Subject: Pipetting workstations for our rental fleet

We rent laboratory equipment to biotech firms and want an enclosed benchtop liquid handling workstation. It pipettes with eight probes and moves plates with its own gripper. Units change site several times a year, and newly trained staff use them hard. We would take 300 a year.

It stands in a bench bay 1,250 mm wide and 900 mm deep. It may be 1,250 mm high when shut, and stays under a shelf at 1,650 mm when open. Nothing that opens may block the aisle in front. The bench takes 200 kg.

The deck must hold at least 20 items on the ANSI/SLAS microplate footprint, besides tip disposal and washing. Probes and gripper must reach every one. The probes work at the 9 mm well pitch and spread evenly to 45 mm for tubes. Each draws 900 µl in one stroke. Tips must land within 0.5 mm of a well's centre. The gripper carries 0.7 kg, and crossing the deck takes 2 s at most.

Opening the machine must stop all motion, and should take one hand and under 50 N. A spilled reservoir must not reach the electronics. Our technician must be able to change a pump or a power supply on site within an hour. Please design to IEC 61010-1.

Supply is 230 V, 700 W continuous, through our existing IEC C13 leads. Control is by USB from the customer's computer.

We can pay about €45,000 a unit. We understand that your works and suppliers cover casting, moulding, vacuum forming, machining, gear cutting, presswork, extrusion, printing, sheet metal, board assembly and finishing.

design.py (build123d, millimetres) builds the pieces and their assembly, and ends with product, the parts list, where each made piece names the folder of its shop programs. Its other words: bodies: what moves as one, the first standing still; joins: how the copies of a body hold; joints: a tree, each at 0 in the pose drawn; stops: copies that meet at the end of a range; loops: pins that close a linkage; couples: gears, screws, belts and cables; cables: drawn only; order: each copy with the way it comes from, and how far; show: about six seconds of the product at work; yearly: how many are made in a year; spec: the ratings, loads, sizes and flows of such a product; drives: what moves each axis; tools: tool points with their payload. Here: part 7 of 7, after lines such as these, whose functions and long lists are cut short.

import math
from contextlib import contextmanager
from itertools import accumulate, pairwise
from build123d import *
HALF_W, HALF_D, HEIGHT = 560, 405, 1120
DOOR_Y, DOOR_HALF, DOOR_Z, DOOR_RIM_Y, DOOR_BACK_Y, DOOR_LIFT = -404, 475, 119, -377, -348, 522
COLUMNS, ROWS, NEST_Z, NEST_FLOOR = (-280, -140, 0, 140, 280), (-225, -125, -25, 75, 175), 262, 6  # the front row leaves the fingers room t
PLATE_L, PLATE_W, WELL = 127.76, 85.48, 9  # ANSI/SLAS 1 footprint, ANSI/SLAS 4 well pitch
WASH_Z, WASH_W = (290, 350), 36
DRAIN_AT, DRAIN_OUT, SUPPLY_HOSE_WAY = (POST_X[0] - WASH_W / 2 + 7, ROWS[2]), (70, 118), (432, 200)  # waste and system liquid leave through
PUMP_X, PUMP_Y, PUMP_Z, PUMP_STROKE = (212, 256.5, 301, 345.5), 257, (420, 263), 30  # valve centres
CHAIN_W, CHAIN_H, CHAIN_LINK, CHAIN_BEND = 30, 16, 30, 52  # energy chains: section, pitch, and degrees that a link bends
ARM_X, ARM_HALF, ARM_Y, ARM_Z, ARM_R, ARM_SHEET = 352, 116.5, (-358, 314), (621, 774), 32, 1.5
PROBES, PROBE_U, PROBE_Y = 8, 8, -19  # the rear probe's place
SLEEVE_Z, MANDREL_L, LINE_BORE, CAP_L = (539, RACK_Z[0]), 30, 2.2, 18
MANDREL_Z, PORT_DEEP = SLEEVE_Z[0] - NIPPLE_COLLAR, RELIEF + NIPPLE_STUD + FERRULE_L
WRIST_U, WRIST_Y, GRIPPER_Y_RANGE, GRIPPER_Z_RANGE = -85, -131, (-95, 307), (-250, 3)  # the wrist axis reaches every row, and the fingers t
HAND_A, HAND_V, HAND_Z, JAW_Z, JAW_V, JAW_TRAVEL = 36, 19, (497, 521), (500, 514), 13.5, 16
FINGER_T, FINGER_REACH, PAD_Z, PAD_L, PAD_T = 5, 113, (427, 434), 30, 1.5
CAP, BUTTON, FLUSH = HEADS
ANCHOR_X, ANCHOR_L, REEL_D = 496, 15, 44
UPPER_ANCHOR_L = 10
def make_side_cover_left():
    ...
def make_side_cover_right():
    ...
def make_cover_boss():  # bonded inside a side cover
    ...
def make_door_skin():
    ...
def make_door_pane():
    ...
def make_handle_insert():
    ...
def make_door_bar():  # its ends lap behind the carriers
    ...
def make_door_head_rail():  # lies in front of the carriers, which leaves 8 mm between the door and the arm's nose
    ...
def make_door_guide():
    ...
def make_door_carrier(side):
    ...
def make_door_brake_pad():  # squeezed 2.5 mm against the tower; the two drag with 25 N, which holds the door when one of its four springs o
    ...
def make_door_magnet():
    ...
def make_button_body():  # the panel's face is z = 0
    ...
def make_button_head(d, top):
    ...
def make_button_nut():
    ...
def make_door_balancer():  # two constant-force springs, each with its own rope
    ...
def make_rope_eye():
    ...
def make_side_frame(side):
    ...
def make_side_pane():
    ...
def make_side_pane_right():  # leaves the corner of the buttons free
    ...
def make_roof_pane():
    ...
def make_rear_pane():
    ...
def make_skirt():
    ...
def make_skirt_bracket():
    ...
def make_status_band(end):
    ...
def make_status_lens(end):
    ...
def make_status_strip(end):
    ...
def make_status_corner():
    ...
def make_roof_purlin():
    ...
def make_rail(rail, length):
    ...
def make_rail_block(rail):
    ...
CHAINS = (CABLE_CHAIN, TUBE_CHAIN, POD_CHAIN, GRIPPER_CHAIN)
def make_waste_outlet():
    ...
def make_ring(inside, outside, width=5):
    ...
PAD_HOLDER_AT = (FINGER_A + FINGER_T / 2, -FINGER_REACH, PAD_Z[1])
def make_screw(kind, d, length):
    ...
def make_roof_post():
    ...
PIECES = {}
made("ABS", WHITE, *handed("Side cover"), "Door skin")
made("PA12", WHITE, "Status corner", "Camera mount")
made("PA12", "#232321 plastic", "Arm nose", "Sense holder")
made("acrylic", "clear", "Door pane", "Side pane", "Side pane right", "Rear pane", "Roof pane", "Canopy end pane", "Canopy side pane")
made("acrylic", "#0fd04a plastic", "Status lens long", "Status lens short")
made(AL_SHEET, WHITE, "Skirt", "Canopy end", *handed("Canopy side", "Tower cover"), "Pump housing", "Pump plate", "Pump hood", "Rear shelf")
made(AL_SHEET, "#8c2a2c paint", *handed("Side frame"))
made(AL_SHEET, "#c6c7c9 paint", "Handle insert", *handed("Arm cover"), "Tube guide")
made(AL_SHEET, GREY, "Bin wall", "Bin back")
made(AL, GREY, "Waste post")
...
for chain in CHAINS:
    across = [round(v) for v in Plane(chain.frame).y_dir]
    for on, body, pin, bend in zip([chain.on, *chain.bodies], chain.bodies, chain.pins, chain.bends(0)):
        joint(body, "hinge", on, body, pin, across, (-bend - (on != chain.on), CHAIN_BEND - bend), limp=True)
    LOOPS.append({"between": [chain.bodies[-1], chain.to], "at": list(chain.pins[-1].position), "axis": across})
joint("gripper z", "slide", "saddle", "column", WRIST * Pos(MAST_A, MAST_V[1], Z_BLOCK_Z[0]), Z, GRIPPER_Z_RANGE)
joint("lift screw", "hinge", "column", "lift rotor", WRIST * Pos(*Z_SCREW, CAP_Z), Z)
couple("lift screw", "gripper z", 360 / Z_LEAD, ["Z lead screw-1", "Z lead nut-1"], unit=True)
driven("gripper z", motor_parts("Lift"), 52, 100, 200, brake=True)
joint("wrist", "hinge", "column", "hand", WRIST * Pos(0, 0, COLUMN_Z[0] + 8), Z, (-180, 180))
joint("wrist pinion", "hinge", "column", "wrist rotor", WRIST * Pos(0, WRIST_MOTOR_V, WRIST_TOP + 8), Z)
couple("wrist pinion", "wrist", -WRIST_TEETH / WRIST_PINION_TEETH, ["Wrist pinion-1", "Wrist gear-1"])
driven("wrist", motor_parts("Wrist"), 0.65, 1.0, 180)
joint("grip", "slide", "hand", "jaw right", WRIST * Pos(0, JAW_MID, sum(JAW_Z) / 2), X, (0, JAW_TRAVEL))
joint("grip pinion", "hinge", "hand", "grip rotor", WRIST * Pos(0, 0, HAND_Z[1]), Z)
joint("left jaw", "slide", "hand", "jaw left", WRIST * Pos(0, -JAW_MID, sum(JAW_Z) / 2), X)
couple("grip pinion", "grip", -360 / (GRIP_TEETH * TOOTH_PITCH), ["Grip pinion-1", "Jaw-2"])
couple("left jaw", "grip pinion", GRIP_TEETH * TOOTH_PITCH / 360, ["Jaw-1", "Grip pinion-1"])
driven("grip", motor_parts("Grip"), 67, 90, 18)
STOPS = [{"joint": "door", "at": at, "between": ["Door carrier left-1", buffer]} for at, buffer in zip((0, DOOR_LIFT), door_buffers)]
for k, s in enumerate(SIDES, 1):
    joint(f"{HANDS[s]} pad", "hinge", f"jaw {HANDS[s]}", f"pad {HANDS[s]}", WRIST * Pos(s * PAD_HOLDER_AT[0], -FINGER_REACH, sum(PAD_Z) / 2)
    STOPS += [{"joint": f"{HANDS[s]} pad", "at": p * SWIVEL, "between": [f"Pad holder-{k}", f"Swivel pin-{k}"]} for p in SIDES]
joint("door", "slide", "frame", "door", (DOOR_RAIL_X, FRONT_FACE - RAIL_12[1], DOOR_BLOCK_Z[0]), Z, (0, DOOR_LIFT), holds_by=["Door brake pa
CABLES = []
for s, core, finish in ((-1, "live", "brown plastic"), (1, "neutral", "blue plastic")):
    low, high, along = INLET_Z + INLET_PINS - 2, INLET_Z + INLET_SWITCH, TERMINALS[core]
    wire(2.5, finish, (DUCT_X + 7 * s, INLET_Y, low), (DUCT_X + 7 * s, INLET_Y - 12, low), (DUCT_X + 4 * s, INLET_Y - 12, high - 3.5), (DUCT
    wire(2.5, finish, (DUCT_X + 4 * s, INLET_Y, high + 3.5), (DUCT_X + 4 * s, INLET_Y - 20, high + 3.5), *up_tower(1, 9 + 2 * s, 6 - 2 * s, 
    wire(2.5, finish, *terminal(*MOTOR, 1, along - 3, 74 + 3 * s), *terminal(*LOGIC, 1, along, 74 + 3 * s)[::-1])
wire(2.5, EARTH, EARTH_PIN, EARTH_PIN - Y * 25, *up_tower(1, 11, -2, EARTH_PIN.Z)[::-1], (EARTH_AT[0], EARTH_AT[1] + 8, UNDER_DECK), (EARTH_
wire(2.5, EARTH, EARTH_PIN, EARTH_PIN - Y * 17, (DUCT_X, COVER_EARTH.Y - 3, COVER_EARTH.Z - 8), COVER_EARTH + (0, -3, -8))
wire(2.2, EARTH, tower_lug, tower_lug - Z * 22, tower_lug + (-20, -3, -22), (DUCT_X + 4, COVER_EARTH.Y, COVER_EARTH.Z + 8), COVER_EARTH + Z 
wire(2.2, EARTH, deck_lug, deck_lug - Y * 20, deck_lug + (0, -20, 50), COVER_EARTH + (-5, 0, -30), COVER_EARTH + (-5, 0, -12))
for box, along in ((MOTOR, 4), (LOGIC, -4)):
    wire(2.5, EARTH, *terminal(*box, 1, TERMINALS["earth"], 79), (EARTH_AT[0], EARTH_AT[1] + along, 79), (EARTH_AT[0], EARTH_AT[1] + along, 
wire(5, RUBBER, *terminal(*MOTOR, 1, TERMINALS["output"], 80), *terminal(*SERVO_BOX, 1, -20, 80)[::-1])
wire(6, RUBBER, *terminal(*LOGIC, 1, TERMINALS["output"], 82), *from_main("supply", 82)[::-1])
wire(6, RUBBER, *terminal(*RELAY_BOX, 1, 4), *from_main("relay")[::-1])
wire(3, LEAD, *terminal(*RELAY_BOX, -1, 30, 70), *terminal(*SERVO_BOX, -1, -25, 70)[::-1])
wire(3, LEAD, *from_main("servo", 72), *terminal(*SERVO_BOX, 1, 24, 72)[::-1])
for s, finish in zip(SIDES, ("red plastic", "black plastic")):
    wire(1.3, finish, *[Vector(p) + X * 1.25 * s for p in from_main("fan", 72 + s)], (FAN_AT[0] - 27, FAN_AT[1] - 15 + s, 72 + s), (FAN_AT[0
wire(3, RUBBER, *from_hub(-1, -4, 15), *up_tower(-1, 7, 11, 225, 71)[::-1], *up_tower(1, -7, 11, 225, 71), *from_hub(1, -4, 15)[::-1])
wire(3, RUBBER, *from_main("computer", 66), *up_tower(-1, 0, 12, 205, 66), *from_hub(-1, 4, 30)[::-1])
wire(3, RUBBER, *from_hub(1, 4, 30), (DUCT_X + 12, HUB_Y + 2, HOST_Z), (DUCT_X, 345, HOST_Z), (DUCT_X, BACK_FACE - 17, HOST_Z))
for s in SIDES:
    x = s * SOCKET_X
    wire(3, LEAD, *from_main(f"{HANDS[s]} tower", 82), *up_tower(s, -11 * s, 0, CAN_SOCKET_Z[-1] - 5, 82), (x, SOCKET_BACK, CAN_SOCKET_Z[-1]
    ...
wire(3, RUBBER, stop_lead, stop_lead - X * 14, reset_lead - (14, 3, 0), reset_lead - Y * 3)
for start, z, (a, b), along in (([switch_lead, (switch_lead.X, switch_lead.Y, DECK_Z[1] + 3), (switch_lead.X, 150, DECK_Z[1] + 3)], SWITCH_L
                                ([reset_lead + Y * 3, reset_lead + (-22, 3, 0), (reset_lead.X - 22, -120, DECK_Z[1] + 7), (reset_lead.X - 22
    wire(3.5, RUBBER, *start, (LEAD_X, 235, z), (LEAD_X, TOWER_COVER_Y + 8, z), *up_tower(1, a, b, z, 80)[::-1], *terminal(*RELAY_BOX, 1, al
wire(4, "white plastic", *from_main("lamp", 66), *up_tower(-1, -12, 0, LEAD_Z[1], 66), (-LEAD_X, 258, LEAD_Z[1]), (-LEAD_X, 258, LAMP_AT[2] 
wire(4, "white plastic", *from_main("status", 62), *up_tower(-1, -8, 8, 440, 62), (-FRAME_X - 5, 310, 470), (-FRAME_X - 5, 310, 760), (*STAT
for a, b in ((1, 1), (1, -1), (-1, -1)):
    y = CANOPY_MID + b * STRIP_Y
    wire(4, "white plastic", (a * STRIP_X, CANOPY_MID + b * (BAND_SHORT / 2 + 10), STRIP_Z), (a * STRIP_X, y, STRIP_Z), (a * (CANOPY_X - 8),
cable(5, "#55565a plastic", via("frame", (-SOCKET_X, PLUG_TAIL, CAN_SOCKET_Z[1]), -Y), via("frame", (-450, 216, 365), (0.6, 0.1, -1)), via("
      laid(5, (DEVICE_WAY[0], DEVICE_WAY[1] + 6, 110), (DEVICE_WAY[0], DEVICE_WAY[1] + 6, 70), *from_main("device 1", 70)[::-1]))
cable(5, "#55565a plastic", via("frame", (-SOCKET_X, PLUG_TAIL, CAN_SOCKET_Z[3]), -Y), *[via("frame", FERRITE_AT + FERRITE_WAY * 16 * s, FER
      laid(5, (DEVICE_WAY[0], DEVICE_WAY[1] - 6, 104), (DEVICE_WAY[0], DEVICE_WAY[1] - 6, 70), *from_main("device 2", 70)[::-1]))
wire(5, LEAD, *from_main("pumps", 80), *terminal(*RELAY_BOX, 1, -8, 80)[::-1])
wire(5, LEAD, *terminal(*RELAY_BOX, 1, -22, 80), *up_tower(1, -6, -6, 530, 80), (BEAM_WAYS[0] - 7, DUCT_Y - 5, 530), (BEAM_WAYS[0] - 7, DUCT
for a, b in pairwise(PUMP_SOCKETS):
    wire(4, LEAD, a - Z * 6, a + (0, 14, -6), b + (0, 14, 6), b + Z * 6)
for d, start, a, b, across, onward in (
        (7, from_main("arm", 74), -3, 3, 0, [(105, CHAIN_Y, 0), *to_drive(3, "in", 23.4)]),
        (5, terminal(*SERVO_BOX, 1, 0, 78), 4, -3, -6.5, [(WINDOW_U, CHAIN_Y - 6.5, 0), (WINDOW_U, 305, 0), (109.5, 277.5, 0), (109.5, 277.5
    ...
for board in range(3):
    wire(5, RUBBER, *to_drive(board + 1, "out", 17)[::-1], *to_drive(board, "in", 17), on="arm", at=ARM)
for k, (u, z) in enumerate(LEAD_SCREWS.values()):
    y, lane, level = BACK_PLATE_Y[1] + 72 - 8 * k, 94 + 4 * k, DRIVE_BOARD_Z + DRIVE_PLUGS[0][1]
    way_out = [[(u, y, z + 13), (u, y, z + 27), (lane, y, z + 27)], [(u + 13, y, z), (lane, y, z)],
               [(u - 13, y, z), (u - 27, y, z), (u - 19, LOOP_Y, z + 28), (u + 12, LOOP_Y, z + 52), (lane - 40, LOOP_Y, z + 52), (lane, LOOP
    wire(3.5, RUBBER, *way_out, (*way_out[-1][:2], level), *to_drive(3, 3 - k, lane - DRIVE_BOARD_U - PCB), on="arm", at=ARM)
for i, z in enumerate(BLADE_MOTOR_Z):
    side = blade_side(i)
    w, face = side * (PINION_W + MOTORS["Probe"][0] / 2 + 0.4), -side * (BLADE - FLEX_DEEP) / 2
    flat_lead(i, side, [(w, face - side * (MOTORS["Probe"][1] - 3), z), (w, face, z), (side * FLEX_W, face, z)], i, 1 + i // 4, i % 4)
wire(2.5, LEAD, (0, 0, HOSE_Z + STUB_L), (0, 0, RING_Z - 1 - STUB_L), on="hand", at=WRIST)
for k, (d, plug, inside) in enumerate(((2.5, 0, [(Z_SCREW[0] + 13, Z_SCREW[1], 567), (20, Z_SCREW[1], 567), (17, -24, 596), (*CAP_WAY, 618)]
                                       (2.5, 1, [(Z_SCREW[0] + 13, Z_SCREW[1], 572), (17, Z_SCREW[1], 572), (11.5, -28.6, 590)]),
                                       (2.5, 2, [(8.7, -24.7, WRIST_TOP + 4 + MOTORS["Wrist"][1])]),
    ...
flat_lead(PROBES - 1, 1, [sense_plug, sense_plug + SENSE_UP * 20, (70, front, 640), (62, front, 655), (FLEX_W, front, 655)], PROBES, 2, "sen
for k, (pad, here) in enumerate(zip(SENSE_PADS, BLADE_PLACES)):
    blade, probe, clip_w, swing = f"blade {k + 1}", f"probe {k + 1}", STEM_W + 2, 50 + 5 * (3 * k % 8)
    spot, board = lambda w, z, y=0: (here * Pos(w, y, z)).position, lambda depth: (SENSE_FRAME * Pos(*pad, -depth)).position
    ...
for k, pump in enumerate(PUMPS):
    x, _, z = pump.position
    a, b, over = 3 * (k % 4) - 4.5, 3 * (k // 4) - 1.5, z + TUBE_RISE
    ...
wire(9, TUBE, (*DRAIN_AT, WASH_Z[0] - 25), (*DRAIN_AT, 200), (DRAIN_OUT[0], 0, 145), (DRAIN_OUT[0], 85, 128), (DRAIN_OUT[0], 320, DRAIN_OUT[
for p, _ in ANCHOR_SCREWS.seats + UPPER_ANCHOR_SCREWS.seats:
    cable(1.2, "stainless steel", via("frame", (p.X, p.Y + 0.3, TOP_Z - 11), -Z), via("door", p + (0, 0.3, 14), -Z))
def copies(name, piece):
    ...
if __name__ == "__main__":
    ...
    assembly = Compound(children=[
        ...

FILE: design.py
        *copies("Band bush", make_ring(4.2, 6.5, 10)),  # Band bush
        *copies("Status strip long", make_status_strip(True)),  # Status strip long
        *copies("Status lens long", make_status_lens(True)),  # Status lens long
        *copies("Status band short", make_status_band(False)),  # Status band short
        *copies("Status strip short", make_status_strip(False)),  # Status strip short
        *copies("Status lens short", make_status_lens(False)),  # Status lens short
        *copies("Status corner", make_status_corner()),  # Status corner
        *copies("Roof purlin", make_roof_purlin()),  # Roof purlin
        *copies("Skirt bracket", make_skirt_bracket()),  # Skirt bracket
        *copies("Skirt", make_skirt()),  # Skirt
        *copies("Door rail", make_rail(*RAILS["Door"])),  # Door rail
        *copies("Door block", make_rail_block(RAILS["Door"][0])),  # Door block
        *copies("Door balancer", make_door_balancer()),  # Door balancer
        *copies("Door skin", make_door_skin()),  # Door skin
        *copies("Door pane", make_door_pane()),  # Door pane
        *copies("Door bar", make_door_bar()),  # Door bar
        *copies("Door head rail", make_door_head_rail()),  # Door head rail
        *copies("Door guide", make_door_guide()),  # Door guide
        *copies("Door carrier left", make_door_carrier(-1)),  # Door carrier left
        *copies("Door brake pad", make_door_brake_pad()),  # Door brake pad
        *copies("Door carrier right", make_door_carrier(1)),  # Door carrier right
        *copies("Rope post", make_ring(4.3, 8, ANCHOR_L)),  # Rope post
        *copies("Upper rope post", make_ring(4.3, 8, UPPER_ANCHOR_L)),  # Upper rope post
        *copies("Door magnet", make_door_magnet()),  # Door magnet
        *copies("Rope eye", make_rope_eye()),  # Rope eye
        *copies("Handle insert", make_handle_insert()),  # Handle insert
        *copies("Carrier washer", make_ring(3.2, 9, 1)),  # Carrier washer
        *copies("Rear pane", make_rear_pane()),  # Rear pane
        *copies("Waste outlet", make_waste_outlet()),  # Waste outlet
        *copies("Side frame left", make_side_frame(-1)),  # Side frame left
        *copies("Side pane", make_side_pane()),  # Side pane
        *copies("Side frame right", make_side_frame(1)),  # Side frame right
        *copies("Side pane right", make_side_pane_right()),  # Side pane right
        *copies("Stop button", make_button_body()),  # Stop button

        *copies("Stop button head", make_button_head(28, 16)),  # Stop button head
        *copies("Reset button", make_button_body()),  # Reset button
        *copies("Reset button head", make_button_head(16, 11)),  # Reset button head
        *copies("Button nut", make_button_nut()),  # Button nut
        *copies("Side cover left", make_side_cover_left()),  # Side cover left
        *copies("Cover boss", make_cover_boss()),  # Cover boss
        *copies("Side cover right", make_side_cover_right()),  # Side cover right
        *copies("Roof pane", make_roof_pane()),  # Roof pane
        *copies("Roof post", make_roof_post()),  # Roof post
        *copies("Button screw M3x10", make_screw(BUTTON, 3, 10)),  # Button screw M3x10
        *copies("Button screw M3x5", make_screw(BUTTON, 3, 5)),  # Button screw M3x5
        *copies("Button screw M3x6", make_screw(BUTTON, 3, 6)),  # Button screw M3x6
        *copies("Button screw M3x8", make_screw(BUTTON, 3, 8)),  # Button screw M3x8
        *copies("Button screw M4x10", make_screw(BUTTON, 4, 10)),  # Button screw M4x10
        *copies("Button screw M4x12", make_screw(BUTTON, 4, 12)),  # Button screw M4x12
        *copies("Button screw M4x16", make_screw(BUTTON, 4, 16)),  # Button screw M4x16
        *copies("Button screw M4x20", make_screw(BUTTON, 4, 20)),  # Button screw M4x20
        *copies("Button screw M4x25", make_screw(BUTTON, 4, 25)),  # Button screw M4x25
        *copies("Button screw M4x6", make_screw(BUTTON, 4, 6)),  # Button screw M4x6
        *copies("Button screw M4x8", make_screw(BUTTON, 4, 8)),  # Button screw M4x8
        *copies("Button screw M5x12", make_screw(BUTTON, 5, 12)),  # Button screw M5x12
        *copies("Cap screw M1.6x8", make_screw(CAP, 1.6, 8)),  # Cap screw M1.6x8
        *copies("Cap screw M3x10", make_screw(CAP, 3, 10)),  # Cap screw M3x10
        *copies("Cap screw M3x12", make_screw(CAP, 3, 12)),  # Cap screw M3x12
        *copies("Cap screw M3x16", make_screw(CAP, 3, 16)),  # Cap screw M3x16
        *copies("Cap screw M3x20", make_screw(CAP, 3, 20)),  # Cap screw M3x20
        *copies("Cap screw M3x25", make_screw(CAP, 3, 25)),  # Cap screw M3x25
        *copies("Cap screw M3x5", make_screw(CAP, 3, 5)),  # Cap screw M3x5
        *copies("Cap screw M3x6", make_screw(CAP, 3, 6)),  # Cap screw M3x6
        *copies("Cap screw M3x8", make_screw(CAP, 3, 8)),  # Cap screw M3x8
        *copies("Cap screw M4x10", make_screw(CAP, 4, 10)),  # Cap screw M4x10
        *copies("Cap screw M4x12", make_screw(CAP, 4, 12)),  # Cap screw M4x12
        *copies("Cap screw M4x16", make_screw(CAP, 4, 16)),  # Cap screw M4x16
        *copies("Cap screw M4x20", make_screw(CAP, 4, 20)),  # Cap screw M4x20
        *copies("Cap screw M4x30", make_screw(CAP, 4, 30)),  # Cap screw M4x30
        *copies("Cap screw M4x45", make_screw(CAP, 4, 45)),  # Cap screw M4x45
        *copies("Cap screw M4x50", make_screw(CAP, 4, 50)),  # Cap screw M4x50
        *copies("Cap screw M4x8", make_screw(CAP, 4, 8)),  # Cap screw M4x8
        *copies("Cap screw M5x10", make_screw(CAP, 5, 10)),  # Cap screw M5x10
        *copies("Cap screw M5x16", make_screw(CAP, 5, 16)),  # Cap screw M5x16
        *copies("Cap screw M5x20", make_screw(CAP, 5, 20)),  # Cap screw M5x20
        *copies("Cap screw M5x45", make_screw(CAP, 5, 45)),  # Cap screw M5x45
        *copies("Cap screw M5x65", make_screw(CAP, 5, 65)),  # Cap screw M5x65
        *copies("Cap screw M6x20", make_screw(CAP, 6, 20)),  # Cap screw M6x20
        *copies("Cap screw M6x25", make_screw(CAP, 6, 25)),  # Cap screw M6x25
        *copies("Cap screw M6x45", make_screw(CAP, 6, 45)),  # Cap screw M6x45
        *copies("Cap screw M6x65", make_screw(CAP, 6, 65)),  # Cap screw M6x65
        *copies("Cap screw M8x25", make_screw(CAP, 8, 25)),  # Cap screw M8x25
        *copies("Cap screw M8x45", make_screw(CAP, 8, 45)),  # Cap screw M8x45
        *copies("Cap screw M8x70", make_screw(CAP, 8, 70)),  # Cap screw M8x70
        *copies("Countersunk screw M2x5", make_screw(FLUSH, 2, 5)),  # Countersunk screw M2x5
        *copies("Countersunk screw M2x6", make_screw(FLUSH, 2, 6)),  # Countersunk screw M2x6
        *copies("Countersunk screw M3x6", make_screw(FLUSH, 3, 6)),  # Countersunk screw M3x6
        *copies("Countersunk screw M3x8", make_screw(FLUSH, 3, 8)),  # Countersunk screw M3x8
        *copies("Countersunk screw M4x12", make_screw(FLUSH, 4, 12)),  # Countersunk screw M4x12
        *copies("Countersunk screw M4x8", make_screw(FLUSH, 4, 8)),  # Countersunk screw M4x8
        *copies("Countersunk screw M5x12", make_screw(FLUSH, 5, 12)),  # Countersunk screw M5x12
        *copies("Countersunk screw M5x16", make_screw(FLUSH, 5, 16)),  # Countersunk screw M5x16
    ])


def all_probes(z):
    return {f"probe {k + 1} z": z for k in range(PROBES)}


def all_syringes(stroke):
    return {f"syringe {k + 1}": stroke for k in range(PROBES)}


def probes_over(x, y):
    return {"x": x - ARM_X - PROBE_U, "pod y": y + (PROBES - 1) * WELL / 2 - PROBE_Y}


def moves(*steps):
    now, show = {}, []
    for end, seconds in steps:
        dragged = [chain for chain in CHAINS if chain.slide in end]
        count = max([1, *[math.ceil(abs(end[chain.slide] - now.get(chain.slide, 0)) / CHAIN_LINK) for chain in dragged]])
        for k in range(count):
            pose = {name: now.get(name, 0) + (value - now.get(name, 0)) * (k + 1) / count for name, value in end.items()}
            rolled = {body: round(bend - drawn, 3) for chain in dragged for body, bend, drawn in zip(chain.bodies, chain.bends(pose[chain.slide]), chain.bends(0)) if body not in chain.free}
            show.append({"move": {**({"span": now.get("span", 0)} if dragged else {}), **pose, **rolled}, "seconds": round(seconds / count, 3), **({"steady": True} if dragged else {})})
        now.update(end)
    return show

product = {
    "name": "Enclosed liquid handling workstation, gantry robot with eight probes and a plate gripper",
    "yearly": 300,
    "pieces": PIECES,
    "bodies": BODIES,
    "joins": JOINS,
    "joints": JOINTS,
    "loops": LOOPS,
    "couples": COUPLES,
    "drives": DRIVES,
    "stops": STOPS,
    "tools": [{"on": "Pad holder-2", "at": list((WRIST * Pos(PAD_HOLDER_AT[0] - 3.5 - PAD_T, -FINGER_REACH, sum(PAD_Z) / 2)).position), "payload_kg": 0.7},
              *[{"on": f"Tip mandrel-{k + 1}", "at": [ARM_X + PROBE_U, BLADE_Y[k], MANDREL_Z - MANDREL_L], "payload_kg": 0.01} for k in (0, PROBES - 1)]],
    "cables": CABLES,
    "order": ORDER,
    "show": moves(({"door": DOOR_LIFT}, 0.6),
                  ({"door": 0}, 0.6),
                  ({**probes_over(4.5, ROWS[0]), "gripper y": 180, "wrist": -90}, 1),
                  (all_probes(-196), 0.6),
                  (all_syringes(PUMP_STROKE), 0.5),
                  (all_probes(0), 0.5),
                  ({"x": -150, "pod y": 187, "span": 150, "gripper y": 100}, 0.8),
                  ({**all_probes(-130), **all_syringes(0)}, 0.5),
                  ({**all_probes(0), "span": 0, "gripper y": ROWS[0] - WRIST_Y, "wrist": -90, "grip": JAW_TRAVEL}, 0.8),
                  ({"gripper z": -155}, 0.6),
                  ({"grip": 8.7}, 0.3),
                  ({"grip": JAW_TRAVEL}, 0.2),
                  ({"gripper z": 0}, 0.5),
                  ({"gripper y": 0, "pod y": 0}, 0.4),
                  (dict.fromkeys(("x", "wrist", "grip"), 0), 0.5)),
    "spec": {"size": [2 * HALF_W, 2 * HALF_D, HEIGHT], "grams": 172000, "volts": 230, "watts": 700,
             "flows": [{"of": "water", "bar": 0.01, "in": [*DRAIN_AT, WASH_Z[1] - 14], "out": [*DRAIN_AT, WASH_Z[0] - 23], "bore": 4}]},  # the wash station's drain; the liquid lines are among the cables
}
